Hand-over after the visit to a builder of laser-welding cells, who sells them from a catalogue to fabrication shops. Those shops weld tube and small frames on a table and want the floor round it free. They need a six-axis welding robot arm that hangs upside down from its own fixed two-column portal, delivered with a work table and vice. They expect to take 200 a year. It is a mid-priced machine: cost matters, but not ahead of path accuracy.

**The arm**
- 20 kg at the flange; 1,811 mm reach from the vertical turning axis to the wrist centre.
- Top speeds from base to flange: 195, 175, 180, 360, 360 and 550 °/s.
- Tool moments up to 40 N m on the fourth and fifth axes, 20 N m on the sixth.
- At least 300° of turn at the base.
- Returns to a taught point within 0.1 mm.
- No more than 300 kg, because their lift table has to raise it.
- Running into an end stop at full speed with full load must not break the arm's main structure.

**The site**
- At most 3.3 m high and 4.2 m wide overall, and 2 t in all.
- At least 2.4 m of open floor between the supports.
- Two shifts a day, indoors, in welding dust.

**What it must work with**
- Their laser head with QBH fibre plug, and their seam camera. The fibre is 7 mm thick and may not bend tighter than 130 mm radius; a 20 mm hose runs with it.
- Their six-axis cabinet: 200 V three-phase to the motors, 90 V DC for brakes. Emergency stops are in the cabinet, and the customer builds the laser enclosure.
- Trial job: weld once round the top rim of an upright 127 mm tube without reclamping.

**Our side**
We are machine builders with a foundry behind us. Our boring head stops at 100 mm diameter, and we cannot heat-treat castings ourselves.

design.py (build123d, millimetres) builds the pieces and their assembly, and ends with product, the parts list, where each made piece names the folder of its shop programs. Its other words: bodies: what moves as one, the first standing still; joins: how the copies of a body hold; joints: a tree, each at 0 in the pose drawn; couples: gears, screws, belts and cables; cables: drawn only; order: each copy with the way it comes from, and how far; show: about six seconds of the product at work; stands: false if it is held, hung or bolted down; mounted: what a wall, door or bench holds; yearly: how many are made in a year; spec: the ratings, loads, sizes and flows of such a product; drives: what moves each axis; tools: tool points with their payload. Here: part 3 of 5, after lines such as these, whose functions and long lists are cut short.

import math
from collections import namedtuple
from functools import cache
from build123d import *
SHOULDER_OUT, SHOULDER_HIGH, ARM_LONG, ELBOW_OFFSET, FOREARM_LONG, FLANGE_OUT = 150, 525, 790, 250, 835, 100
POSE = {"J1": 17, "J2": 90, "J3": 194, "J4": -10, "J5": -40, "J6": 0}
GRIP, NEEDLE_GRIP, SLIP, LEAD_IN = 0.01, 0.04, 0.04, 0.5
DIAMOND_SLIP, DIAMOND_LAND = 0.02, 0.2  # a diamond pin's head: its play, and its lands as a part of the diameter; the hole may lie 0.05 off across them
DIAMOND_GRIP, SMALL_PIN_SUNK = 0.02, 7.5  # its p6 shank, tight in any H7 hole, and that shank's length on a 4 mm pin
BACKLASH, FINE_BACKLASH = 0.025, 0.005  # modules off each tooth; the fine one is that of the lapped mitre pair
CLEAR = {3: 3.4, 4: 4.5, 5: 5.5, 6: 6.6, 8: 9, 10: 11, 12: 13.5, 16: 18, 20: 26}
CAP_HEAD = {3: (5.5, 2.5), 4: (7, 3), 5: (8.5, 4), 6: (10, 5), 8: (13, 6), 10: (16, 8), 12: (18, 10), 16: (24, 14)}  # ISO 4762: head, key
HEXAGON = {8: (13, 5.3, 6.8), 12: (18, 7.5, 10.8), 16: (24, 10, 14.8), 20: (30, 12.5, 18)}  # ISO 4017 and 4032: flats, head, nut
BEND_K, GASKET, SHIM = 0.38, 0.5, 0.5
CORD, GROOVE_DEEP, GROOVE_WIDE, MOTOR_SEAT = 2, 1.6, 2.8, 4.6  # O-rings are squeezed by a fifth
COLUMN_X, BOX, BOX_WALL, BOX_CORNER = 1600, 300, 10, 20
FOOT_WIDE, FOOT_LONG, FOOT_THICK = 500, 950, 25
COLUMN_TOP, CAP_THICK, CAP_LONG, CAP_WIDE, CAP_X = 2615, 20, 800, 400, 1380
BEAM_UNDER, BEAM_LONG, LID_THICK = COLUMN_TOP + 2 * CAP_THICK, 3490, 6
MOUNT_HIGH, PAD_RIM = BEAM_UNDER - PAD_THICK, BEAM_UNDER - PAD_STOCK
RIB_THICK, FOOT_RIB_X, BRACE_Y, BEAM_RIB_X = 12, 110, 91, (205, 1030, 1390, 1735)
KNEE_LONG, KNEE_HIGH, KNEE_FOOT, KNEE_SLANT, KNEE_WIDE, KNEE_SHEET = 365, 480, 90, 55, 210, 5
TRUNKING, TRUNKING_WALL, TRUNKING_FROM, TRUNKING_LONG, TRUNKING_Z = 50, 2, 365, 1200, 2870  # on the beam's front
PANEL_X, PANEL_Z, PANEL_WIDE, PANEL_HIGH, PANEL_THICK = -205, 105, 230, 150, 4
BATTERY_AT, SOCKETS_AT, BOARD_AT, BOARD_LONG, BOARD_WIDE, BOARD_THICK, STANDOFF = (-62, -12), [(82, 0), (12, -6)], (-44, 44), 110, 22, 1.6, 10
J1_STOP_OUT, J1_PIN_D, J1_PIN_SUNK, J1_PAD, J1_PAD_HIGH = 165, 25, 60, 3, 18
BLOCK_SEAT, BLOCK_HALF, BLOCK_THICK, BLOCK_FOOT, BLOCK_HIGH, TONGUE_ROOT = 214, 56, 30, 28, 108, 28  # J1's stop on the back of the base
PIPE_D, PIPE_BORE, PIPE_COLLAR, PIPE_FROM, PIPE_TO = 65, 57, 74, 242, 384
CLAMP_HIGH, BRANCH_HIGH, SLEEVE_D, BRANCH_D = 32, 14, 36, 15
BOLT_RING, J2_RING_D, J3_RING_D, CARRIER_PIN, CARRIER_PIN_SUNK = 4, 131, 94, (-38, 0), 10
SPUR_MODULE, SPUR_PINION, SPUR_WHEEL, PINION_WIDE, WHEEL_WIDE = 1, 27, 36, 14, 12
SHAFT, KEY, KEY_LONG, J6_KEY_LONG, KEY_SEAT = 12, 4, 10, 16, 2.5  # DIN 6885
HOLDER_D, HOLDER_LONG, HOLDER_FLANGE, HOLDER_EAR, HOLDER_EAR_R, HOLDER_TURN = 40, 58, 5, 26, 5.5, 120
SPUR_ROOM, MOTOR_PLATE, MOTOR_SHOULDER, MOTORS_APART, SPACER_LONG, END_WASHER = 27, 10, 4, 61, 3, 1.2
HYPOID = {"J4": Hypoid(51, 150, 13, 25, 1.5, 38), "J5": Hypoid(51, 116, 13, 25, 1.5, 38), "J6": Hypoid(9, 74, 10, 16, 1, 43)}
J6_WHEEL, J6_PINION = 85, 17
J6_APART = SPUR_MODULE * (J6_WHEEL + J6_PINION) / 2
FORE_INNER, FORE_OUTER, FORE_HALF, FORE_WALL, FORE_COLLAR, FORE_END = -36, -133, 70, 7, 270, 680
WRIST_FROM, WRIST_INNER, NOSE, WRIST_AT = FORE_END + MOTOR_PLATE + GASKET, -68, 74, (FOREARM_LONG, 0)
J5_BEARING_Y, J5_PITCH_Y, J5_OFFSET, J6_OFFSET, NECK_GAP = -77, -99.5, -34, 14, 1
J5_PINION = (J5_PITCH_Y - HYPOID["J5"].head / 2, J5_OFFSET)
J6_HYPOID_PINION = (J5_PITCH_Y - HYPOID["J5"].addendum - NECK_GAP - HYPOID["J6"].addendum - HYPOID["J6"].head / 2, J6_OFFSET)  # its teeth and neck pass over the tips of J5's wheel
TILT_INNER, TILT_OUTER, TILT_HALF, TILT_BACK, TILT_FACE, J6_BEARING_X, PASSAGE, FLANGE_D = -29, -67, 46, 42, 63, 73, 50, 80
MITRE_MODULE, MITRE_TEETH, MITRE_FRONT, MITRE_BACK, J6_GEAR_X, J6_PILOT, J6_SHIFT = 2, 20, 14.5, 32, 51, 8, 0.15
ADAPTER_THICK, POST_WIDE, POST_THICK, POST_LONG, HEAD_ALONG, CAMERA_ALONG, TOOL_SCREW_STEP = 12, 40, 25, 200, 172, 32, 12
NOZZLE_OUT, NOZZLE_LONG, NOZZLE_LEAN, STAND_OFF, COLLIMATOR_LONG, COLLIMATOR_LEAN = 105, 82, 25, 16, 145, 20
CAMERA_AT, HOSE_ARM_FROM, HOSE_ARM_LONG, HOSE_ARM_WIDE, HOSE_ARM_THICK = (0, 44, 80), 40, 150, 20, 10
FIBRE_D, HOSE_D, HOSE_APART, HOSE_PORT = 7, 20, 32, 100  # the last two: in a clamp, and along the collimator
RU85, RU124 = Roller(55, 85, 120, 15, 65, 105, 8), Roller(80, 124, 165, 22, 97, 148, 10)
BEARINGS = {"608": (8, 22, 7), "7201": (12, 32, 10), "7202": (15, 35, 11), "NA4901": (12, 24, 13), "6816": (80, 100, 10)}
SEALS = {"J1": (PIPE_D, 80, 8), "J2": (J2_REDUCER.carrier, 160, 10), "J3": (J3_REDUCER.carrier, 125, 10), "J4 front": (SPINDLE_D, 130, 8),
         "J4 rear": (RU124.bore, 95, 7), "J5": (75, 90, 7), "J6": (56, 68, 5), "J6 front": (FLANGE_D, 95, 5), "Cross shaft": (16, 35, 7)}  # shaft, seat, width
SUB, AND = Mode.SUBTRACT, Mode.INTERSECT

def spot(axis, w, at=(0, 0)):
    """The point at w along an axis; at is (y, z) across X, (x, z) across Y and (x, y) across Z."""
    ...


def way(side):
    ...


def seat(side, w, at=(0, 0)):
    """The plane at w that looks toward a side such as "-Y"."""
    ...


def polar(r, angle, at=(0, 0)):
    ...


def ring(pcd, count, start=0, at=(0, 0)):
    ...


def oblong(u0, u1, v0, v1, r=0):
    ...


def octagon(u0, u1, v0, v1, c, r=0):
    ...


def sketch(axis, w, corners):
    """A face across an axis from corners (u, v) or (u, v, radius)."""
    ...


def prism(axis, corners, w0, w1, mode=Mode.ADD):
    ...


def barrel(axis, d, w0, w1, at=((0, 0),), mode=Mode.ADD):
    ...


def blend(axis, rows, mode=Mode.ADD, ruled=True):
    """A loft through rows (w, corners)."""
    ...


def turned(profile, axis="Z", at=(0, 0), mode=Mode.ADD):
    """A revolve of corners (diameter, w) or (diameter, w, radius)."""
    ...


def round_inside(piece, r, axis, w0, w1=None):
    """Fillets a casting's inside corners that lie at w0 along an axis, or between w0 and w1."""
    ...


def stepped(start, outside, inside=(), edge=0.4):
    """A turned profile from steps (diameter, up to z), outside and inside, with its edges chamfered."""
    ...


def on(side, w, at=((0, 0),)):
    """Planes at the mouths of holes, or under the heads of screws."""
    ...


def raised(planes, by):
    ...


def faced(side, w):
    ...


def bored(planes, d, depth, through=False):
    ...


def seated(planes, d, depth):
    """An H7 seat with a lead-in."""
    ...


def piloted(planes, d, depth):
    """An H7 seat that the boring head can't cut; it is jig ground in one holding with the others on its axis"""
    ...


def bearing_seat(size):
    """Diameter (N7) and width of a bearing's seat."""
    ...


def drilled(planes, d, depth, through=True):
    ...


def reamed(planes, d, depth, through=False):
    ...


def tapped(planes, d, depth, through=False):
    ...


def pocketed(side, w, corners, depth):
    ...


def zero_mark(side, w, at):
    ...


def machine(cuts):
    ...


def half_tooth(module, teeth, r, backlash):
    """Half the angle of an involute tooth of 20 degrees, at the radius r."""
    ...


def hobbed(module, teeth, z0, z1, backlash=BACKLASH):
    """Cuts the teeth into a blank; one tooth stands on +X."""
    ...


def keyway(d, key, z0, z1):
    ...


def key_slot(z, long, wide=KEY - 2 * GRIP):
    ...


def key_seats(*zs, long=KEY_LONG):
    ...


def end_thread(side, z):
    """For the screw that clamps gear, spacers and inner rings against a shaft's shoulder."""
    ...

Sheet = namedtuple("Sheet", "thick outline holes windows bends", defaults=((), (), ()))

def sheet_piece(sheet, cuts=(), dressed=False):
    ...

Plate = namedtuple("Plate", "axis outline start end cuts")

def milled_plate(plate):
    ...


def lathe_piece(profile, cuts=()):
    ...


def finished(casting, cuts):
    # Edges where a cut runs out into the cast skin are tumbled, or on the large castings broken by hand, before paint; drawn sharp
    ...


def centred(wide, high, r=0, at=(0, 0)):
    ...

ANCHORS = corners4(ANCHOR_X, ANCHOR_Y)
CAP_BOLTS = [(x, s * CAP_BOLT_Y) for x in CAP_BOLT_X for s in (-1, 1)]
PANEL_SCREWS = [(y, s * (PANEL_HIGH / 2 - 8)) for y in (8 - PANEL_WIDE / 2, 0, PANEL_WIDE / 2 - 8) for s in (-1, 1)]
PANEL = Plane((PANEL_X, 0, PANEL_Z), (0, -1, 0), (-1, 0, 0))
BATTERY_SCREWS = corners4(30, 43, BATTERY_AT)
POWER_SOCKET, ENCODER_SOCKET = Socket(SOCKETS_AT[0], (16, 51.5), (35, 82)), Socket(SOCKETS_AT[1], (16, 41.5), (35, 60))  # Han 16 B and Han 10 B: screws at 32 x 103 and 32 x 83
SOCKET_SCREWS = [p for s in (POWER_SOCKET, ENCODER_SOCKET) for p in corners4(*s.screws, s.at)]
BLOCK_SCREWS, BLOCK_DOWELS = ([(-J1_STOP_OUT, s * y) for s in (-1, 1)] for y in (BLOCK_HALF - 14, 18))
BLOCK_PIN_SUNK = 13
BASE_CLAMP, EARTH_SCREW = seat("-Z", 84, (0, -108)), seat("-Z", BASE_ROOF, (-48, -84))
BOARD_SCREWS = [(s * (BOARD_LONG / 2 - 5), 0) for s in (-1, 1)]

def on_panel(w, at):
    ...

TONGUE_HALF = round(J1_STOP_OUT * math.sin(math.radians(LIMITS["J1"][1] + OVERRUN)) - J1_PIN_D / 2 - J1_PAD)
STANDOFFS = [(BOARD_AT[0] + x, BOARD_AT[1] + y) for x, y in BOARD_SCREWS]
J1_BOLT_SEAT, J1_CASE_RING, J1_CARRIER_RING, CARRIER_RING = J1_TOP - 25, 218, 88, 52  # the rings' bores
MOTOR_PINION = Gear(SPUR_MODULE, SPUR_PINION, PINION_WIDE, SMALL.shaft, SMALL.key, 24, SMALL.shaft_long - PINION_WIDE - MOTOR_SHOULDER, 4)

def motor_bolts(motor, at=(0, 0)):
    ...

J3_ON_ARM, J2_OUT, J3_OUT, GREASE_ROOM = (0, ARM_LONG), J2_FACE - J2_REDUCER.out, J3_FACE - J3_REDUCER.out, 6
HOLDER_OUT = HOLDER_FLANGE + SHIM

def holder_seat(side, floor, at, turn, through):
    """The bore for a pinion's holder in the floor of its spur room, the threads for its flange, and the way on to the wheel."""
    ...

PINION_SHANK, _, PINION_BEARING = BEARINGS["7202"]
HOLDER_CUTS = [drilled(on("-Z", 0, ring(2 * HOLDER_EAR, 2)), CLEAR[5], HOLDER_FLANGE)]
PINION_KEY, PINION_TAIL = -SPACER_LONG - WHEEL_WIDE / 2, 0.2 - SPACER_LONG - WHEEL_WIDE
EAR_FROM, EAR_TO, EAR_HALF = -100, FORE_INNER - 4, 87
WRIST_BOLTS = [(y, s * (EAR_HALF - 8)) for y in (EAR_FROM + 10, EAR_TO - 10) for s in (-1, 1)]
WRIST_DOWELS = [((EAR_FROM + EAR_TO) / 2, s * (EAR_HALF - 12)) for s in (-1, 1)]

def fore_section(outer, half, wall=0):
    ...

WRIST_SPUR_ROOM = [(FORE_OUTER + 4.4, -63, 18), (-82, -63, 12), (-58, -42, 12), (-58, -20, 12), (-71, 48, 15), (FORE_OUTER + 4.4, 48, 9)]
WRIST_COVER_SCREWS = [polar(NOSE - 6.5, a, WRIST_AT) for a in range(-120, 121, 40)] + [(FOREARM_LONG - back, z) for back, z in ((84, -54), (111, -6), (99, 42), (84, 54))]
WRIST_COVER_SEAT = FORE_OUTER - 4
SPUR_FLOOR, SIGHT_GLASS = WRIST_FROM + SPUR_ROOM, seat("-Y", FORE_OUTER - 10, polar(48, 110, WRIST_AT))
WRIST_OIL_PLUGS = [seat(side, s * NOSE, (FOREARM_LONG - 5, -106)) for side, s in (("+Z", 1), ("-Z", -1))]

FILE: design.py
RU85_INNER, RU85_OUTER = ring(RU85.inner_pcd, RU85.count, 22.5), ring(RU85.outer_pcd, RU85.count, 22.5)
J5_WHEEL_Y, J5_WHEEL_THICK, PILOT_END = J5_BEARING_Y - RU85.wide, 5.5, -97


@cache
def wrist_case_casting():
    tip = FOREARM_LONG + NOSE
    with BuildPart() as case:
        blend("X", [(WRIST_FROM, fore_section(FORE_OUTER, FORE_HALF)), *((x, oblong(FORE_OUTER, FORE_INNER, -NOSE - 1, NOSE + 1, 3)) for x in (FOREARM_LONG - 50, tip))])
        prism("Y", [(WRIST_FROM, -NOSE), (tip, -NOSE, NOSE), (tip, NOSE, NOSE), (WRIST_FROM, NOSE)], FORE_OUTER, FORE_INNER, AND)
        prism("X", oblong(EAR_FROM, EAR_TO, -EAR_HALF, EAR_HALF, 8), WRIST_FROM, WRIST_FROM + 13)
        prism("Z", [(SPUR_FLOOR - 3, 0), (SPUR_FLOOR - 3, FORE_INNER - 6), (SPUR_FLOOR + 15, WRIST_INNER, 12), (tip + 5, WRIST_INNER), (tip + 5, 0)], -100, 100, SUB)
        blend("Y", [(WRIST_INNER, oblong(741, 767, -58, 58, 10)), (WRIST_INNER - 11, oblong(743, 765, -56, 56, 9))], SUB)
        round_inside(case, 5, "Y", WRIST_INNER - 11)
    return case.part


WRIST_CASE_CUTS = [faced("-Y", FORE_OUTER), bored(on("-Y", FORE_OUTER, [WRIST_AT]), RU85.d + 2, J5_WHEEL_Y - FORE_OUTER), piloted(on("-Y", J5_WHEEL_Y, [WRIST_AT]), RU85.d, RU85.wide),
                   bored(on("-Y", J5_BEARING_Y, [WRIST_AT]), RU85.middle + 2, WRIST_INNER - J5_BEARING_Y, True),
                   tapped(on("-Y", J5_BEARING_Y, [(x + FOREARM_LONG, z) for x, z in RU85_OUTER]), 5, WRIST_INNER - J5_BEARING_Y, True), tapped(on("-Y", FORE_OUTER, WRIST_COVER_SCREWS), 4, 10),
                   faced("+Y", WRIST_INNER), seated(on("+Y", WRIST_INNER, [WRIST_AT]), *SEALS["J5"][1:]),
                   faced("-X", WRIST_FROM), pocketed("-X", WRIST_FROM, WRIST_SPUR_ROOM, SPUR_ROOM),
                   *holder_seat("-X", SPUR_FLOOR, J5_PINION, HOLDER_TURN, 25), *holder_seat("-X", SPUR_FLOOR, J6_HYPOID_PINION, HOLDER_TURN, 11),
                   drilled(on("-X", WRIST_FROM, WRIST_BOLTS), CLEAR[6], 13), reamed(on("-X", WRIST_FROM, WRIST_DOWELS), 4, 7),
                   tapped(WRIST_OIL_PLUGS, 10, 14, True), zero_mark("+Z", NOSE + 1, (FOREARM_LONG, WRIST_INNER - 8))]


def make_wrist_case():
    return finished(wrist_case_casting(), WRIST_CASE_CUTS)


def dome(half):
    return octagon(FOREARM_LONG - half, FOREARM_LONG + half, -half, half, half * 0.58, half * 0.4)


def wrist_cover_outline(inset=0):
    half = NOSE - inset
    low = [(FOREARM_LONG - 118 + inset, -30, 20), (FOREARM_LONG - 85, 6 - half, 40), (FOREARM_LONG - 30, -half, 40), (FOREARM_LONG + half, -half, half - 1)]
    return low + [(x, -z, r) for x, z, r in low[::-1]]


WRIST_GASKET = Sheet(GASKET, wrist_cover_outline(), [(CLEAR[4], WRIST_COVER_SCREWS), (RU85.d + 3, [WRIST_AT])])


def make_wrist_gasket():
    return sheet_piece(WRIST_GASKET)


@cache
def wrist_cover_casting():
    with BuildPart() as cover:
        blend("Y", [(FORE_OUTER, wrist_cover_outline()), (FORE_OUTER - 6, wrist_cover_outline(0.5))])
        blend("Y", [(FORE_OUTER - 5, dome(67)), (FORE_OUTER - 15, dome(47))])
        turned([(0, FORE_OUTER - 14), (92, FORE_OUTER - 14), (86, FORE_OUTER - 17), (0, FORE_OUTER - 17)], "Y", WRIST_AT)  # round crown
        blend("Y", [(FORE_OUTER, dome(56)), (FORE_OUTER - 10, dome(42))], SUB)
        extrude(SIGHT_GLASS.offset(4) * Face(Wire.make_circle(13)), 13, dir=way("+Y"))
    return cover.part


WRIST_COVER_CUTS = [faced("+Y", FORE_OUTER), drilled(on("+Y", FORE_OUTER, WRIST_COVER_SCREWS), CLEAR[4], 9), bored(on("-Y", WRIST_COVER_SEAT - 7, WRIST_COVER_SCREWS), 9, 7),
                    bored([SIGHT_GLASS.offset(7)], 21, 7), tapped([SIGHT_GLASS], 12, 9, True)]


def make_wrist_cover():
    return finished(wrist_cover_casting(), WRIST_COVER_CUTS)


def make_oil_sight_glass():
    with BuildPart() as glass:
        turned([(0, -8), (12, -8), (12, 0), (19, 0), (19, 2), (0, 2)])
        hexagon(14, 2, 7)
        barrel("Z", 10, 5, 7, mode=SUB)
    return glass.part


def make_j5_hypoid_wheel():
    rim = J5_WHEEL_Y - J5_PITCH_Y
    with BuildPart() as wheel:
        turned(stepped(SHIM, [(82, 1.2), (HYPOID["J5"].wheel, rim)], [(RU85.bore, J5_WHEEL_THICK), (88, rim)], 0.3))
        with Locations(*on("+Z", J5_WHEEL_THICK, RU85_INNER)):
            CounterSinkHole(CLEAR[5] / 2, 5.6, counter_sink_angle=90)  # ISO 10642 M5
    return wheel.part


J5_SHIM = Sheet(SHIM, centred(80, 80, 40), [(CLEAR[5], RU85_INNER), (RU85.bore + 0.6, [(0, 0)])])


def make_j5_shim():
    return sheet_piece(J5_SHIM)


# Both shafts of the mitre pair have z = 0 where their axes cross.
CROSS_BEARING, J6_SHAFT_BEARING = MITRE_BACK + SHIM, MITRE_BACK + SPACER_LONG
CROSS_SPACER = CROSS_BEARING + BEARINGS["7201"][2]
CROSS_COLLAR = CROSS_SPACER + SPACER_LONG + BEARINGS["7201"][2]
CROSS_SEAL = CROSS_COLLAR + 0.5 + SEALS["Cross shaft"][2]
CROSS_WHEEL, J6_HUB = CROSS_SEAL + 1, 19
CROSS_END, TILT_NOSE = CROSS_WHEEL + J6_HUB, -J6_APART - CROSS_SEAL


def make_j6_hypoid_wheel():
    pitch = HYPOID["J6"].head / 2 - J6_HYPOID_PINION[0] - J6_APART - CROSS_WHEEL
    with BuildPart() as wheel:
        turned(stepped(pitch, [(HYPOID["J6"].wheel, 6), (24, J6_HUB)], [(52, SHIM), (SHAFT, J6_HUB)]))
        keyway(SHAFT, KEY, 0, J6_HUB)
    return wheel.part


def make_mitre_gear():
    """The apex of its pitch cone is the origin; the teeth are involutes on the back cone, and one stands on +X.
    At J6's rated 30 N m it carries 6: 360 N on a face of 9, 620 MPa on the flanks and 56 on the key; 800 and 93 at the peak."""
    pitch, virtual = MITRE_MODULE * MITRE_TEETH / 2, MITRE_TEETH * math.sqrt(2)
    back = Plane((0, 0, 2 * pitch), (1, 0, -1), (1, 0, 1))
    flank = [polar(r, 180 / virtual - half_tooth(MITRE_MODULE, virtual, r, FINE_BACKLASH)) for r in (MITRE_MODULE * (virtual / 2 + h) for h in (-1.25, -0.8, -0.6, -0.4, -0.2, 0, 0.2, 0.4, 0.6, 0.9, 1.2))]
    outline = back * sketch("Z", 0, [(x, -y) for x, y in flank] + flank[::-1])
    gap = Solid.make_loft([Wire.make_polygon([(edge @ 0) * size for edge in outline.outer_wire().order_edges()]) for size in (0.6, 1.1)], True)
    with BuildPart() as gear:
        turned([(SHAFT, MITRE_FRONT), (25, MITRE_FRONT), (29, 12.6), (42.8, 18.6), (32, 24), (21, 24), (21, MITRE_BACK - 1), (18, MITRE_BACK), (SHAFT + 1, MITRE_BACK), (SHAFT, MITRE_BACK - LEAD_IN)])
        keyway(SHAFT, KEY, 8, MITRE_BACK)
        add([gap.rotate(Axis.Z, (k + 0.5) * 360 / MITRE_TEETH) for k in range(MITRE_TEETH)], mode=SUB)
    return gear.part


FLANGE_CASE = [(TILT_OUTER, -TILT_HALF, 6), (-50, -63, 6), (27, -63, 8), (-TILT_OUTER, -23, 8), (-TILT_OUTER, 23, 8), (27, 63, 8), (-50, 63, 6), (TILT_OUTER, TILT_HALF, 6)]
J6_SHAFT_AT, GEAR_PLATE_DOWELS = (-J6_APART, 0), [(-52, s * 46) for s in (-1, 1)]
TILT_LID_SCREWS, SIGN_SCREWS = ring(76, 6, 30), [(52, y) for y in (5, 20)]
TILT_PLUGS = [seat("-X", -TILT_HALF, J6_SHAFT_AT), seat("+Z", 63, (J6_GEAR_X + 4.5, 0))]  # grease ports; through the first, the mitre gear's screw is driven and its shaft backed under the press
TILT_BOSS = seat("+Z", TILT_HALF + 6, (22, -46))  # takes a user's hose clip
TILT_SPIGOTS = [(42, TILT_NOSE, PILOT_END), (RU85.bore - SLIP, PILOT_END, J5_BEARING_Y), (SEALS["J5"][0] - 1, J5_BEARING_Y, TILT_OUTER)]  # diameter, from, to

@cache
def tilt_body_casting():
    with BuildPart() as body:
        prism("Y", [(-TILT_HALF, -TILT_HALF + 2, 42), (TILT_BACK + 5, -TILT_HALF + 2), (TILT_BACK + 5, TILT_HALF - 2), (-TILT_HALF, TILT_HALF - 2, 42)], TILT_OUTER, TILT_INNER)
        prism("X", FLANGE_CASE, TILT_BACK, TILT_FACE)
        turned([(0, TILT_HALF - 4), (16, TILT_HALF - 4), (14, TILT_BOSS.origin.Z, 2), (0, TILT_BOSS.origin.Z)], "Z", tuple(TILT_BOSS.origin))
        for d, y0, y1 in TILT_SPIGOTS:
            turned([(0, y0), (d - 2 * LEAD_IN, y0), (d, y0 + LEAD_IN), (d, y1), (0, y1)], "Y")
    return body.part


MITRE_SEAT, HUB_FLOOR, TEETH_FLOOR, CONE_FLOOR = (-J6_APART - z for z in (CROSS_BEARING, 11, 18, 25))
HUB_ROOM, TEETH_ROOM = ([(x, s * z, r) for s in (-1, 1) for x, z, r in half[::-s]] for half in ([(-24, 24, 23), (19, 24, 6), (MITRE_BACK + 0.5, 14, 6)], [(-23, 23, 22), (15.5, 23, 6), (25, 13.5, 6)]))
TILT_BODY_CUTS = [faced("+X", TILT_FACE), bored(on("+X", TILT_FACE), SPUR_MODULE * J6_WHEEL + 5, TILT_FACE - J6_GEAR_X + 1), bored(on("+X", TILT_FACE, [J6_SHAFT_AT]), 26, TILT_FACE - J6_GEAR_X + 1),
                  seated(on("+X", J6_GEAR_X - 1), *SEALS["J6"][1:]), bored(on("+X", J6_GEAR_X - 6), SEALS["J6"][0] + 1.5, J6_GEAR_X - 6 - TILT_BACK, True),
                  seated(on("+X", J6_GEAR_X - 1, [J6_SHAFT_AT]), BEARINGS["NA4901"][1] - NEEDLE_GRIP, J6_GEAR_X - 1 - J6_SHAFT_BEARING), bored(on("+X", J6_SHAFT_BEARING, [J6_SHAFT_AT]), 18, SPACER_LONG, True),
                  tapped(on("+X", TILT_FACE, RU85_OUTER), 5, 13), reamed(on("+X", TILT_FACE, GEAR_PLATE_DOWELS), 4, 8),
                  faced("+Y", TILT_INNER), pocketed("+Y", TILT_INNER, HUB_ROOM, TILT_INNER - HUB_FLOOR), pocketed("+Y", HUB_FLOOR, TEETH_ROOM, HUB_FLOOR - TEETH_FLOOR),
                  bored(on("+Y", TEETH_FLOOR), 45, TEETH_FLOOR - CONE_FLOOR), bored(on("+Y", CONE_FLOOR), 34, CONE_FLOOR - MITRE_SEAT),
                  seated(on("+Y", MITRE_SEAT), *bearing_seat("7201")), tapped(on("+Y", TILT_INNER, TILT_LID_SCREWS), 4, 9),
                  faced("-Y", TILT_NOSE), faced("-Y", PILOT_END), faced("-Y", J5_BEARING_Y), faced("-Y", TILT_OUTER), seated(on("-Y", TILT_NOSE), *SEALS["Cross shaft"][1:]),
                  seated(on("-Y", TILT_NOSE + SEALS["Cross shaft"][2]), bearing_seat("7201")[0], BEARINGS["7201"][2] + 0.5), bored(on("-Y", -J6_APART - CROSS_SPACER - SPACER_LONG), 27, SPACER_LONG + 1, True),
                  tapped(on("-Y", J5_BEARING_Y, RU85_INNER), 5, 11), tapped(on("-Z", -63, SIGN_SCREWS), 4, 8), tapped([TILT_BOSS], 5, 9),
                  drilled(TILT_PLUGS, 8.5, 24), tapped(TILT_PLUGS, 10, 12), zero_mark("+Z", TILT_HALF - 1, (0, TILT_OUTER + 10))]


def make_tilt_body():
    return finished(tilt_body_casting(), TILT_BODY_CUTS)


TILT_LID = Sheet(3, [(-45, -43, 40), (TILT_BACK - 2, -43, 8), (TILT_BACK - 2, 43, 8), (-45, 43, 40)], [(CLEAR[4], TILT_LID_SCREWS)])
TILT_GASKET = Sheet(GASKET, TILT_LID.outline, TILT_LID.holes, [HUB_ROOM])
WARNING_PLATE = Sheet(3, oblong(-118, 60, -2, 82, 3), [(CLEAR[4], SIGN_SCREWS)])
# Ring gear and pinion are hobbed for 0.05 of play, which bears 0.07 of run-out; after hardening their seats are ground true to the teeth, and pressed into the bearings.
# Two opposed jack screws shift the flange's bearing along the line of centres, until the tightest place of a turn has 0.02; its eight screws then clamp it
J6_JACKS = [seat(side, s * TILT_OUTER, (J6_BEARING_X + J6_PILOT / 2, 0)) for side, s in (("-Y", 1), ("+Y", -1))]
J6_BEARING_PLATE = Plate("X", FLANGE_CASE, TILT_FACE, J6_BEARING_X + J6_PILOT, [
    seated(on("+X", J6_BEARING_X + J6_PILOT), RU85.d + 2 * J6_SHIFT, J6_PILOT), bored(on("+X", J6_BEARING_X), RU85.middle + 3, 1), bored(on("+X", J6_BEARING_X - 1), 76, J6_BEARING_X - 1 - TILT_FACE, True),
    drilled(on("+X", J6_BEARING_X, RU85_OUTER), CLEAR[5], J6_BEARING_X - TILT_FACE), tapped(J6_JACKS, 4, 8, True),
    seated(on("-X", TILT_FACE, [J6_SHAFT_AT]), *bearing_seat("608")), bored(on("-X", TILT_FACE + BEARINGS["608"][2], [J6_SHAFT_AT]), 17, 0.5), reamed(on("-X", TILT_FACE, GEAR_PLATE_DOWELS), 4, 8.5)])


def make_tilt_gasket():
    return sheet_piece(TILT_GASKET)


def make_tilt_lid():
    return sheet_piece(TILT_LID)


def make_warning_plate():
    return sheet_piece(WARNING_PLATE)


def make_j6_bearing_plate():
    return milled_plate(J6_BEARING_PLATE)


SHAFT_START, MITRE_KEY, J6_WHEEL_KEY = MITRE_FRONT + 0.2, MITRE_BACK - J6_KEY_LONG / 2 - 0.2, CROSS_WHEEL + J6_HUB / 2
J6_CROSS_SHAFT = stepped(SHAFT_START, [(SHAFT + GRIP, CROSS_COLLAR), (SEALS["Cross shaft"][0], CROSS_WHEEL), (SHAFT + GRIP, CROSS_END - 0.2)])
J6_CROSS_SHAFT_CUTS = [*key_seats(MITRE_KEY, J6_WHEEL_KEY, long=J6_KEY_LONG), end_thread("-Z", SHAFT_START), end_thread("+Z", CROSS_END - 0.2)]
# The pinion's shaft slides into its mitre gear, which the end screw clamps; only the inner rings of its two bearings are pressed on.
J6_PINION_STEPS = [(SHAFT + GRIP, J6_SHAFT_BEARING + BEARINGS["NA4901"][2]), (14, J6_GEAR_X), (SPUR_MODULE * (J6_PINION + 2), TILT_FACE - 1), (11, TILT_FACE), (8 + GRIP / 2, TILT_FACE + BEARINGS["608"][2])]
J6_PINION_SHAFT = [(SHAFT - 1, SHAFT_START), (SHAFT - GRIP, SHAFT_START + LEAD_IN), (SHAFT - GRIP, MITRE_BACK + 1), (SHAFT + GRIP, MITRE_BACK + 2), *stepped(SHAFT_START, J6_PINION_STEPS, edge=0.3)[2:]]
J6_PINION_SHAFT_CUTS = [*key_seats(MITRE_KEY, long=J6_KEY_LONG), end_thread("-Z", SHAFT_START)]
# Matched at assembly: one sets its mitre gear's depth, the other the preload between the cross shaft's inner rings.
MITRE_SPACER = stepped(0, [(15.5, SPACER_LONG)], [(SHAFT + 0.2, SPACER_LONG)], 0.2)
J6_RING_GEAR = stepped(TILT_BACK, [(SEALS["J6"][0], J6_GEAR_X), (SPUR_MODULE * (J6_WHEEL + 2), TILT_FACE - 1), (74, J6_BEARING_X), (RU85.bore + GRIP, J6_BEARING_X + 7)], [(PASSAGE, J6_BEARING_X + 7)])
J6_RING_GEAR_CUTS = [tapped(on("+Z", J6_BEARING_X, RU85_INNER), 5, 11)]
FLANGE_BACK, (FLANGE_PIN, *TOOL_SCREWS) = J6_BEARING_X + RU85.wide, ring(64, 8, 90)  # seven threads and a 5 H7 pin hole on one circle
FLANGE = stepped(FLANGE_BACK - 7, [(RU85.bore - SLIP, FLANGE_BACK), (FLANGE_D, FLANGE_OUT)], [(PASSAGE, FLANGE_OUT)], LEAD_IN)
FLANGE_CUTS = [bored(on("+Z", FLANGE_OUT, RU85_INNER), 9.5, 6), drilled(on("+Z", FLANGE_OUT - 6, RU85_INNER), CLEAR[5], 6), tapped(on("+Z", FLANGE_OUT, TOOL_SCREWS), 4, FLANGE_OUT - FLANGE_BACK, True),
               reamed(on("+Z", FLANGE_OUT, [FLANGE_PIN]), 5, 7), reamed(on("+Y", FLANGE_D / 2, [(0, FLANGE_OUT - 3)]), 3, 2.5)]  # the last is J6's zero mark
SEAL_RING_FACE = FLANGE_BACK + 1 + SEALS["J6 front"][2]
J6_SEAL_RING = stepped(FLANGE_BACK - 4, [(RU85.d + 6, SEAL_RING_FACE)], [(RU85.d + SLIP, FLANGE_BACK), (RU85.middle + 5, FLANGE_BACK + 1), (SEALS["J6 front"][1], SEAL_RING_FACE)], 0.3)
J6_SEAL_RING_CUTS = [drilled(on("+Z", SEAL_RING_FACE, RU85_OUTER), CLEAR[5], SEAL_RING_FACE - FLANGE_BACK)]


def make_j6_seal_ring():
    return lathe_piece(J6_SEAL_RING, J6_SEAL_RING_CUTS)


def make_j6_cross_shaft():
    return lathe_piece(J6_CROSS_SHAFT, J6_CROSS_SHAFT_CUTS)


def make_mitre_spacer():
    return lathe_piece(MITRE_SPACER)


def make_j6_pinion_shaft():
    with BuildPart() as shaft:
        turned(J6_PINION_SHAFT)
        machine(J6_PINION_SHAFT_CUTS)
        hobbed(SPUR_MODULE, J6_PINION, J6_GEAR_X, TILT_FACE - 1)
    return shaft.part


def make_j6_ring_gear():
    with BuildPart() as gear:
        turned(J6_RING_GEAR)
        machine(J6_RING_GEAR_CUTS)
        hobbed(SPUR_MODULE, J6_WHEEL, J6_GEAR_X, TILT_FACE - 1)
    return gear.part


def make_flange():
    return lathe_piece(FLANGE, FLANGE_CUTS)


# ---------------------------------------------------------------- tool
# Post, head and camera each stand on two screws and two dowels, which lie to one side so that they fit one way only.
POST_SCREWS, POST_PINS = [(s * TOOL_SCREW_STEP, 0) for s in (-1, 1)], [(s * 15, 8) for s in (-1, 1)]
TOOL_ADAPTER = stepped(-4, [(PASSAGE - SLIP, 0), (FLANGE_D - 4, ADAPTER_THICK)], edge=LEAD_IN)
TOOL_ADAPTER_CUTS = [bored(on("-Z", -4, POST_SCREWS), 11, 7), drilled(on("-Z", 3, POST_SCREWS), CLEAR[6], ADAPTER_THICK - 3), drilled(on("-Z", 0, TOOL_SCREWS), CLEAR[4], ADAPTER_THICK),
                     reamed(on("-Z", 0, [FLANGE_PIN]), 5, ADAPTER_THICK, True), reamed(on("-Z", -4, POST_PINS), 4, ADAPTER_THICK + 4, True)]
HEAD_SCREWS, CAMERA_SCREWS = ([(0, z + s * TOOL_SCREW_STEP) for s in (-1, 1)] for z in (HEAD_ALONG, CAMERA_ALONG))
HEAD_SEAT, CAMERA_SEAT = (Plane((s * POST_WIDE / 2, 0, z), (0, 0, 1), (s, 0, 0)) for s, z in ((-1, HEAD_ALONG), (1, CAMERA_ALONG)))
TOOL_THREADS, TOOL_PIN_HOLES = tapped(on("-Z", 0, POST_SCREWS), 6, 13), reamed(on("-Z", 0, POST_PINS), 4, 9)
TOOL_POST_CUTS = [TOOL_THREADS, drilled(on("+X", POST_WIDE / 2, HEAD_SCREWS + CAMERA_SCREWS), CLEAR[6], POST_WIDE),
                  reamed(TOOL_PIN_HOLES.planes + [Plane(face.location * Pos(*p)) for face in (HEAD_SEAT, CAMERA_SEAT) for p in POST_PINS], 4, 8)]
NOZZLE = Plane((0, 0, NOZZLE_OUT), z_dir=(*polar(1, -NOZZLE_LEAN), 0))
COLLIMATOR = Plane(Pos(0, 0, NOZZLE_OUT) * Rot(0, -COLLIMATOR_LEAN, 0))
WELD_SPOT = CAMERA_SEAT.to_local_coords(HEAD_SEAT.from_local_coords(NOZZLE.offset(NOZZLE_LONG + STAND_OFF).origin))
HOSE_ARM = COLLIMATOR.location * Pos(0, CLAMP_HIGH + HOSE_ARM_THICK / 2, HOSE_ARM_FROM)
HOSE_ARM_SCREWS, HOSE_CLAMP = on("+Y", HOSE_ARM_THICK / 2, [(0, 8), (0, 28)]), Plane((0, -HOSE_ARM_THICK / 2, HOSE_ARM_LONG - 12), (0, 0, 1), (0, -1, 0))
HOSE_ARM_CUTS = [drilled(HOSE_ARM_SCREWS, CLEAR[5], HOSE_ARM_THICK), tapped([HOSE_CLAMP], 8, HOSE_ARM_THICK, True)]
HEAD_PAD_THREADS = tapped([Plane(HOSE_ARM * p.offset(-HOSE_ARM_THICK).location) for p in HOSE_ARM_SCREWS], 5, 12)


def make_tool_adapter():
    return lathe_piece(TOOL_ADAPTER, TOOL_ADAPTER_CUTS)


def make_tool_post():
    with BuildPart() as post:
        prism("Z", centred(POST_WIDE, POST_THICK), 0, POST_LONG)
        machine(TOOL_POST_CUTS)
    return post.part


def make_hose_arm():
    """Holds the fibre in line with the QBH socket and the hoses with their port, and leads their pull into the head's housing."""
    with BuildPart() as arm:
        prism("Z", centred(HOSE_ARM_WIDE, HOSE_ARM_THICK), 0, HOSE_ARM_LONG)
        machine(HOSE_ARM_CUTS)
    return arm.part


def make_laser_head():
    """Wobble motor and mirror box along Z, lens tube and nozzle square to them; collimator and QBH socket lean toward the hoses."""
    with BuildPart() as collimator:
        turned(stepped(0, [(38, 78), (30, 90), (36, 110), (26, 125), (38, COLLIMATOR_LONG)], edge=1))
        prism("Y", oblong(-HOSE_ARM_WIDE / 2, HOSE_ARM_WIDE / 2, HOSE_ARM_FROM, HOSE_ARM_FROM + 36, 2), 0, CLAMP_HIGH)
        prism("Z", oblong(-13, 13, -HOSE_APART - 13, 0, 4), HOSE_ARM_FROM, HOSE_ARM_FROM + 36)  # manifold for gas, water, control and the camera's lead
        barrel("Z", HOSE_D + 4, HOSE_ARM_FROM + 36, HOSE_PORT, [(0, -HOSE_APART)])
    with BuildPart() as head:
        prism("Z", centred(44, 44, 5), 0, NOZZLE_OUT - 24)
        with Locations(NOZZLE):
            Box(54, 54, 50)
        add(COLLIMATOR * collimator.part)
        revolve(NOZZLE * sketch("Y", 0, [(0, 0), (17, 0), (17, 44), (9, 52), (8, 66), (3, NOZZLE_LONG), (1.5, NOZZLE_LONG), (1.5, 60), (0, 60)]), Axis(NOZZLE.origin, NOZZLE.z_dir))
        machine([TOOL_THREADS, TOOL_PIN_HOLES, HEAD_PAD_THREADS])
    return head.part


def make_seam_camera():
    """Its swivel is clamped with the lens on the weld spot, which it sees past the front of post and head."""
    sight = Plane(CAMERA_AT, z_dir=WELD_SPOT - Vector(CAMERA_AT))
    with BuildPart() as camera:
        prism("Z", centred(38, 36, 4), 0, CAMERA_AT[2] + 18)
        barrel("Y", 20, 0, CAMERA_AT[1], [CAMERA_AT[::2]])
        extrude(sight * sketch("Z", -24, centred(36, 36, 5)), 48, dir=sight.z_dir)
        extrude(sight * Face(Wire.make_circle(13)), 36, dir=sight.z_dir)
        machine([TOOL_THREADS, TOOL_PIN_HOLES])
    return camera.part


# ---------------------------------------------------------------- standard parts
def hex_socket(key, top, deep):
    prism("Z", ring(key / math.cos(math.radians(30)), 6), top - deep, top, SUB)


def make_cap_screw(d, long):
    head, key = CAP_HEAD[d]
    with BuildPart() as screw:
        turned([(0, -long), (d - 1, -long), (d, 0.5 - long), (d, 0), (head, 0), (head, 0.9 * d), (head - 0.2 * d, d), (0, d)])
        hex_socket(key, d, 0.55 * d)
    return screw.part


def make_button_screw(d, long):
    with BuildPart() as screw:
        turned([(0, -long), (d - 1, -long), (d, 0.5 - long), (d, 0), (1.9 * d, 0), (1.9 * d, 0.1 * d), (1.5 * d, 0.38 * d, d / 2), (0.8 * d, 0.55 * d), (0, 0.55 * d)])
        hex_socket(0.6 * d, 0.55 * d, 0.35 * d)
    return screw.part


def make_countersunk_screw(d, long):
    with BuildPart() as screw:
        turned([(0, -long), (d - 1, -long), (d, 0.5 - long), (d, -0.62 * d), (2.24 * d, 0), (0, 0)])
        hex_socket(0.6 * d, 0, 0.44 * d)
    return screw.part


def make_set_screw(d, long):
    with BuildPart() as screw:
        turned(stepped(-long, [(d, 0)]))
        hex_socket(d / 2, 0, 0.4 * d)
    return screw.part


def hexagon(flats, z0, z1):
    prism("Z", ring(flats / math.cos(math.radians(30)), 6), z0, z1)


def make_hex_bolt(d, long):
    with BuildPart() as bolt:
        hexagon(HEXAGON[d][0], 0, HEXAGON[d][1])
        barrel("Z", d, -long, 0)
    return bolt.part


def make_hex_nut(d):
    with BuildPart() as nut:
        hexagon(HEXAGON[d][0], 0, HEXAGON[d][2])
        barrel("Z", d, 0, HEXAGON[d][2], mode=SUB)
    return nut.part


def sleeve(bore, d, z0, z1):
    with BuildPart() as piece:
        barrel("Z", d, z0, z1)
        if bore:
            barrel("Z", bore, z0, z1, mode=SUB)
    return piece.part


def make_washer(d):
    return sleeve(d + 1, {16: 30, 20: 37}[d], 0, 3)


def make_end_washer():
    return sleeve(5.3, 15, 0, END_WASHER)


def make_j6_shim():
    return sleeve(SHAFT + 0.1, 18, 0, SHIM)


def make_holder_shim():
    return sleeve(5.1, 10, 0, SHIM)


def make_wear_sleeve():
    return sleeve(SEALS["J5"][0] - 1.2, SEALS["J5"][0], 0, TILT_OUTER - J5_BEARING_Y - 0.05)


def make_earth_lug():
    with BuildPart() as lug:
        prism("Z", oblong(-10, 5, -5, 5, 4.5), 0, 1)
        barrel("Z", 5.3, 0, 1, mode=SUB)
    return lug.part


def make_toothed_washer():
    with BuildPart() as washer:
        prism("Z", [polar(r, 45 * k + a) for k in range(8) for r, a in ((3.7, -14), (5, -10), (5, 10), (3.7, 14))], 0, 0.6)
        barrel("Z", 5.3, 0, 0.6, mode=SUB)
    return washer.part


def make_dowel(d, long):
    return sleeve(0, d + 0.01, 0, long)


def make_diamond_pin(d, long, shank):
    """The round shank is pressed in; the head bears along Y only, on two lands."""
    head, land = d - DIAMOND_SLIP, DIAMOND_LAND * d / 2
    slope = math.tan(math.radians(30))
    tip = math.sqrt(head ** 2 / 4 - land ** 2) + land / slope
    with BuildPart() as pin:
        turned(stepped(0, [(head, long)], edge=LEAD_IN))
        prism("Z", [(tip * slope, 0), (0, tip), (-tip * slope, 0), (0, -tip)], shank, long, AND)
        barrel("Z", d + DIAMOND_GRIP, 0, shank)
    return pin.part


def make_anchor_stud():
    """The 170 that are bonded into the floor aren't drawn"""
    return sleeve(0, 20, -55, 0)


def make_standoff():
    return sleeve(3, 4.2, 0, STANDOFF)


def make_oil_plug():
    return make_set_screw(10, 10)


def make_parallel_key(wide, long):
    with BuildPart() as key:
        prism("X", key_slot(0, long, wide), SHAFT / 2 - KEY_SEAT, SHAFT / 2 - KEY_SEAT + KEY)
    return key.part


def make_bearing_ring(size, outer):
    bore, d, wide = BEARINGS[size]
    race = bore + 0.32 * (d - bore)
    return sleeve(race + 0.1, d, 0, wide) if outer else sleeve(bore, race, 0, wide)


def make_roller_ring(r, outer):
    """One ring of a sealed crossed-roller bearing with mounting holes."""
    race, start = r.middle + (0.05 if outer else -0.05), 22.5 if r is RU85 else 0
    vee = [(race, 0), (race, r.wide / 2 - 3), (race + 6, r.wide / 2), (race, r.wide / 2 + 3), (race, r.wide)]
    holes = on("+Z", r.wide, ring(r.outer_pcd if outer else r.inner_pcd, r.count, start))
    with BuildPart() as piece:
        turned([*vee, *((r.d - GRIP if outer else r.bore, z) for z in (r.wide, 0))])
        machine([drilled(holes, 5 if outer and r is RU124 else CLEAR[5], r.wide), *([bored(holes, 9.5, 5.4)] if outer and r is RU85 else [])])
    return piece.part


def make_lip_seal(shaft, d, wide):
    with BuildPart() as seal:
        turned([(d, 0), (d, wide), (shaft + 1.5, wide), (shaft - 0.2, wide * 0.3), (shaft + 1, 0.5), (shaft + 3.5, 0.5), (shaft + 4, wide - 1.5), (d - 3, wide - 1.5), (d - 3, 0)])
    return seal.part


# ---------------------------------------------------------------- where each copy sits, in the order of assembly
FRAME = {"portal": Location(), "base": Plane((0, 0, MOUNT_HIGH), (0, -1, 0), (0, 0, -1)).location}
FRAME["turret"] = FRAME["base"] * Rot(0, 0, POSE["J1"])
FRAME["upper arm"] = FRAME["turret"] * Pos(SHOULDER_OUT, 0, SHOULDER_HIGH) * Rot(0, POSE["J2"], 0)
FRAME["elbow"] = FRAME["upper arm"] * Pos(0, 0, ARM_LONG) * Rot(0, -POSE["J3"], 0)
FRAME["forearm"] = FRAME["elbow"] * Pos(0, 0, ELBOW_OFFSET) * Rot(POSE["J4"], 0, 0)
FRAME["wrist"] = FRAME["forearm"] * Pos(FOREARM_LONG, 0, 0) * Rot(0, -POSE["J5"], 0)
FRAME["flange"] = FRAME["wrist"] * Rot(POSE["J6"], 0, 0)
HOME = [Plane.XY]
PLACES, BODIES, JOINS, JOINTS, COUPLES = {}, {"portal": []}, [], [], []


def body_of(link):
    return "portal" if link == "base" else link


def point(link, p):
    return [round(v, 4) for v in (FRAME[link] * Pos(p)).position]


def heading(link, side):
    return [round(v, 7) for v in (FRAME[link] * Pos(way(side) if isinstance(side, str) else side)).position - FRAME[link].position]


def copies(piece, link, places=HOME, **joins):
    """Places copies of a piece on a link, and gives their names; a join such as press="Turret-1" holds for each."""
    names = []
    for place in places:
        PLACES.setdefault(piece, []).append(FRAME[link] * (place.location if isinstance(place, Plane) else place))
        names.append(f"{piece}-{len(PLACES[piece])}")
        JOINS.extend([names[-1], other, kind] for kind, others in joins.items() for other in ([others] if isinstance(others, str) else others))
    BODIES.setdefault(body_of(link), []).extend(names)
    return names


def last(piece):
    return f"{piece}-{len(PLACES[piece])}"


def bring(names, link, side, travel=60):
    if isinstance(side, list):
        return [{"put": names, "path": [heading(link, move) for move in side]}]
    return [{"put": names, "from": heading(link, side), "travel": travel} if side else {"put": names}]


def put(piece, link, places=HOME, side=None, travel=60, **joins):
    return bring(copies(piece, link, places, **joins), link, side, travel)


def pin_pair(size, link, feet, side, press):
    """A dowel places a piece, and a diamond pin clocks it: its lands bear across the line between the two."""
    dowel, diamond = feet
    clocked = Plane(diamond.origin, diamond.origin - dowel.origin, diamond.z_dir)
    return put("Dowel " + size, link, [dowel], side, press=press) + put("Diamond pin " + size, link, [clocked], side, press=press)


def unit(name, steps, link, side, travel=100):
    return [{"group": name, "steps": steps}, *bring(["@" + name], link, side, travel)]


def screws(piece, link, planes):
    """Screws go in along their own axes."""
    sides = {tuple(round(v, 6) for v in p.z_dir): p.z_dir for p in planes}.values()
    long = int(piece.rpartition("x")[2]) if piece[-1].isdigit() else 15
    return [s for side in sides for s in put(piece, link, [p for p in planes if p.z_dir == side], side, long + 3)]


def hinge(name, link, moves, plane, **words):
    JOINTS.append({"name": name, "type": "hinge", "on": body_of(link), "moves": moves, "at": point(link, plane.origin), "axis": heading(link, plane.z_dir), **words})


def shaft_body(name, link, plane):
    FRAME[name] = FRAME[link]
    hinge(name, link, name, plane)


def geared(follows, drive, ratio, between, **words):
    COUPLES.append({"follows": follows, "drive": drive, "ratio": ratio, "between": between, **words})


def meshing(side, w, at, mate, teeth=None):
    """A gear's plane, turned with a tooth toward its mate, or with a gap if its number of teeth is given."""
    toward = spot(side, 0, mate) - spot(side, 0, at)
    return Plane(spot(side, w, at), toward.rotate(Axis((0, 0, 0), way(side)), 180 / teeth if teeth else 0), way(side))


def bearing(size, plane, side, link, housing, body, shaft):
    names = copies(f"Bearing {size} outer", link, [plane], press=housing) + copies(f"Bearing {size} inner", body, [plane], press=shaft)
    return bring(names, link, plane.z_dir * side, 70)


def key(body, plane, z, shaft, out=None, long=KEY_LONG):
    return put(f"Key {KEY}x{long}", body, [plane.offset(z)], [plane.x_dir * 3, out] if out else plane.x_dir, 10, press=shaft)


def end_screw(body, plane, z, side):
    end = Plane(plane.offset(z).origin, plane.x_dir, plane.z_dir * side)
    return put("End washer", body, [end], end.z_dir) + screws("Button screw M5x12", body, [end.offset(END_WASHER)])


def o_ring(bore, link, face):
    """An O-ring between a face and the floor that lies a groove's depth under it."""
    return put(f"O-ring {bore}x{CORD}", link, [face.offset(-GROOVE_DEEP / 2)], face.z_dir)


def servomotor(axis, size, m, link, plane, screw, rotor_plane=None, pinion=None, gear=MOTOR_PINION):
    rotor, rotor_plane = axis + " rotor", rotor_plane or plane
    shaft_body(rotor, link, plane)
    steps = [{"put": [n for part in ("stator", "brake", "encoder") for n in copies(f"{size} motor {part}", link, [plane])] + copies(f"{size} motor rotor", rotor, [rotor_plane])}]
    if pinion:
        place, long = rotor_plane.offset(m.shaft_long - gear.wide), (gear.hub - gear.bore) // 2
        steps += put(pinion, rotor, [place], plane.z_dir)
        steps += screws(f"Set screw M{gear.screw}x{long}", rotor, [Plane(place.location * seat("-X", GRIP - gear.bore / 2 - long, (0, -gear.hub_long / 2)).location)])
    seal = o_ring(m.pilot - 2 * CORD, link, Plane(plane.offset(MOTOR_SEAT - GROOVE_DEEP).origin, plane.x_dir, -plane.z_dir))
    return seal + unit(axis + " motor", steps, link, -plane.z_dir, 120) + screws(screw, link, [Plane(plane.location * Pos(*p, -m.flange) * Rot(180, 0, 0)) for p in motor_bolts(m)])


def reducer(axis, r, link, arm, plane, screw):
    FRAME[axis + " rotor"] = FRAME[link]
    names = copies(axis + " reducer case", link, [plane]) + copies(axis + " reducer input", axis + " rotor", [Plane(plane.origin, (0, 0, -1), plane.z_dir)])
    carrier = seat("-Y", plane.origin.Y, (0, 0) if axis == "J2" else J3_ON_ARM)
    names += copies(axis + " reducer carrier", arm, [carrier])
    steps = [{"put": names}, *put(axis + " seal", link, [plane.offset(r.thick - SEALS[axis][2])], "-Y", press=names[0]), *put(axis + " O-ring", link, [plane.offset(-7.6)], "+Y")]
    steps += o_ring(CARRIER_RING, arm, carrier.offset(r.out)) + put("Diamond pin 8x20", arm, [carrier.location * Pos(*CARRIER_PIN, r.out - CARRIER_PIN_SUNK)], "-Y", press=names[-1])
    return unit(axis + " reducer", steps, link, "-Y") + screws(screw, link, [Plane(plane.location * Pos(*p, r.thick - r.sunk)) for p in ring(r.pcd, 16)])


def cartridge(axis, link, floor, ears, wheel="Wrist wheel"):
    """A hypoid pinion on two angular-contact bearings back to back, with its spur wheel, in a holder that is screwed down on shims."""
    body, pinion, plane = axis + " pinion", axis + " hypoid pinion-1", floor.offset(-HOLDER_OUT)
    holder, back = Plane(plane.origin, ears, plane.z_dir), -plane.z_dir
    bolts = [Plane(holder.location * p.location) for p in HOLDER_CUTS[0].planes]
    shaft_body(body, link, plane)
    steps = put("Pinion holder", link, [holder]) + bearing("7202", plane.offset(HOLDER_LONG - PINION_BEARING), 1, link, last("Pinion holder"), body, pinion)
    steps += put(axis + " hypoid pinion", body, [plane], plane.z_dir, 80) + put("Preload spacer", body, [plane.offset(PINION_BEARING)], back, 70)
    steps += bearing("7202", plane, -1, link, last("Pinion holder"), body, pinion) + put("Spacer ring", body, [plane.offset(-SPACER_LONG)], back)
    steps += key(body, plane, PINION_KEY, pinion) + put(wheel, body, [plane.offset(-SPACER_LONG - WHEEL_WIDE)], back, press=pinion) + end_screw(body, plane, -SPACER_LONG - WHEEL_WIDE, -1)
    return put("Holder shim", link, raised(bolts, -HOLDER_OUT), back) + unit(axis + " cartridge", steps, link, back, 135) + screws("Screw M5x16", link, bolts)


def column(s):
    """The left (-1) or right (1) column, fillet welded."""
    x, half = s * COLUMN_X, RIB_THICK / 2
    steps = put("Foot plate", "portal", [Pos(x, 0, 0)]) + put("Column", "portal", [Pos(x, 0, FOOT_THICK)], "+Z", weld=last("Foot plate"))
    steps += put("Foot rib", "portal", [Plane((x + a * FOOT_RIB_X, b * BOX / 2, FOOT_THICK), (0, b, 0), (b, 0, 0)).offset(-half) for a in (-1, 1) for b in (-1, 1)], "+Z", weld=[last("Column"), last("Foot plate")])
    steps += put("Cap plate", "portal", [Plane((s * CAP_X, 0, COLUMN_TOP), (s, 0, 0), (0, 0, 1))], "+Z", weld=last("Column"))
    knee = [last("Column"), last("Cap plate")]
    braces = copies("Knee brace", "portal", [Plane((x - s * BOX / 2, b * BRACE_Y, COLUMN_TOP), (-s, 0, 0), (0, s, 0)).offset(-half) for b in (-1, 1)], weld=knee)
    steps += bring(braces, "portal", "-Z") + put("Knee strip", "portal", [Plane((x - s * BOX / 2, 0, COLUMN_TOP - KNEE_HIGH - KNEE_SHEET), (-s, 0, 0), (0, 0, 1))], "-Z", weld=braces + knee)
    steps += put("Column lug", "portal", [Plane((x, -BOX / 2, 1560), (0, -1, 0), (-1, 0, 0)).offset(-half)], "-Y", weld=last("Column"))
    anchors = [(x + u, v) for u, v in ANCHORS]
    return (unit("left column" if s < 0 else "right column", steps, "portal", "+Z") + put("Anchor stud", "portal", on("+Z", 55, anchors), "+Z")
            + put("Washer M20", "portal", on("+Z", FOOT_THICK, anchors), "+Z") + put("Nut M20", "portal", on("+Z", FOOT_THICK + 3, anchors), "+Z"))


def beam():
    middle, bolts = (0, BEAM_UNDER + BOX / 2), [(s * (CAP_X + x), y) for s in (-1, 1) for x, y in CAP_BOLTS]
    steps = put("Beam", "portal", on("+X", -BEAM_LONG / 2, [middle])) + put("Robot pad", "portal", [Pos(0, 0, BEAM_UNDER) * Rot(180, 0, 0)], "-Z", weld="Beam-1")
    for s, side in ((-1, "-X"), (1, "+X")):
        steps += put("Beam lid", "portal", on(side, s * BEAM_LONG / 2, [middle]), side, weld="Beam-1")
        steps += put("Cap plate", "portal", [Plane((s * CAP_X, 0, BEAM_UNDER - CAP_THICK), (s, 0, 0), (0, 0, 1))], "-Z", weld="Beam-1")
        for plate, xs in (("Robot pad-1", BEAM_RIB_X[:1]), (last("Cap plate"), BEAM_RIB_X[1:])):
            steps += put("Beam rib", "portal", [Plane((s * x, b * BOX / 2, BEAM_UNDER), (0, b, 0), (b, 0, 0)).offset(-RIB_THICK / 2) for x in xs for b in (-1, 1)], "+Z", weld=["Beam-1", plate])
    steps += put("Cable trunking", "portal", on("+X", TRUNKING_FROM, [(-(BOX + TRUNKING) / 2, TRUNKING_Z)]), "-Y", weld="Beam-1")
    steps = unit("beam", steps, "portal", "+Z")
    for piece, z in (("Washer M16", BEAM_UNDER), ("Bolt M16x65", BEAM_UNDER + 3)):
        steps += [step for k, s in enumerate((-1, 1)) for step in put(piece, "portal", on("+Z", z, bolts[k::2]), [Vector(0, 0, 80), Vector(0, s * 150, 0)])]
    return steps + put("Washer M16", "portal", on("-Z", COLUMN_TOP, bolts), "-Z") + put("Nut M16", "portal", on("-Z", COLUMN_TOP - 3, bolts), "-Z")

def base():
    plate = put("Connector plate", "base", [PANEL]) + put("Standoff", "base", [Plane(p.origin, p.x_dir, -p.z_dir) for p in on_panel(PANEL_THICK, STANDOFFS)], "-X", press="Connector plate-1")
    board = Plane((PANEL_X - PANEL_THICK + STANDOFF, -BOARD_AT[0], PANEL_Z + BOARD_AT[1]), (0, -1, 0), (1, 0, 0))
    plate += put("Battery board", "base", [board], "+X") + screws("Screw M3x8", "base", [Plane(board.location * Pos(*p, BOARD_THICK)) for p in BOARD_SCREWS])
    plate += put("Battery box", "base", on_panel(PANEL_THICK, [BATTERY_AT]), "-X", 130) + put("Base socket", "base", on_panel(PANEL_THICK, [POWER_SOCKET.at]), "-X")
    plate += put("Encoder socket", "base", on_panel(PANEL_THICK, [ENCODER_SOCKET.at]), "-X")
    plate += screws("Screw M4x8", "base", on_panel(PANEL_THICK + 4, BATTERY_SCREWS + SOCKET_SCREWS))
    block = put("J1 stop block", "base", on("+X", -J1_STOP_OUT - BLOCK_THICK / 2, [(0, BLOCK_SEAT)]))
    for side, s in (("+Y", 1), ("-Y", -1)):
        block += put("J1 stop pad", "base", on(side, s * TONGUE_HALF, [(-J1_STOP_OUT, BLOCK_SEAT + BLOCK_HIGH - 1 - J1_PAD_HIGH / 2)]), side, glue="J1 stop block-1")
    stop = pin_pair("12x24", "base", on("+Z", BLOCK_SEAT - BLOCK_PIN_SUNK, BLOCK_DOWELS), "+Z", "Base-1") + unit("J1 stop", block, "base", "+Z")
    stop += screws("Screw M16x55", "base", on("+Z", BLOCK_SEAT + BLOCK_FOOT, BLOCK_SCREWS))
    return (put("Base", "base") + stop + put("Cable pipe", "base", on("+Z", PIPE_FROM), "+Z", press="Base-1") + screws("Harness clamp", "base", [BASE_CLAMP])
            + put("Earth lug", "base", [EARTH_SCREW], "-Z") + put("Toothed washer", "base", [EARTH_SCREW.offset(1)], "-Z") + screws("Screw M5x12", "base", [EARTH_SCREW.offset(1.6)])
            + unit("connector plate", plate, "base", "-X", 130) + screws("Screw M5x12", "base", on_panel(PANEL_THICK, PANEL_SCREWS)))
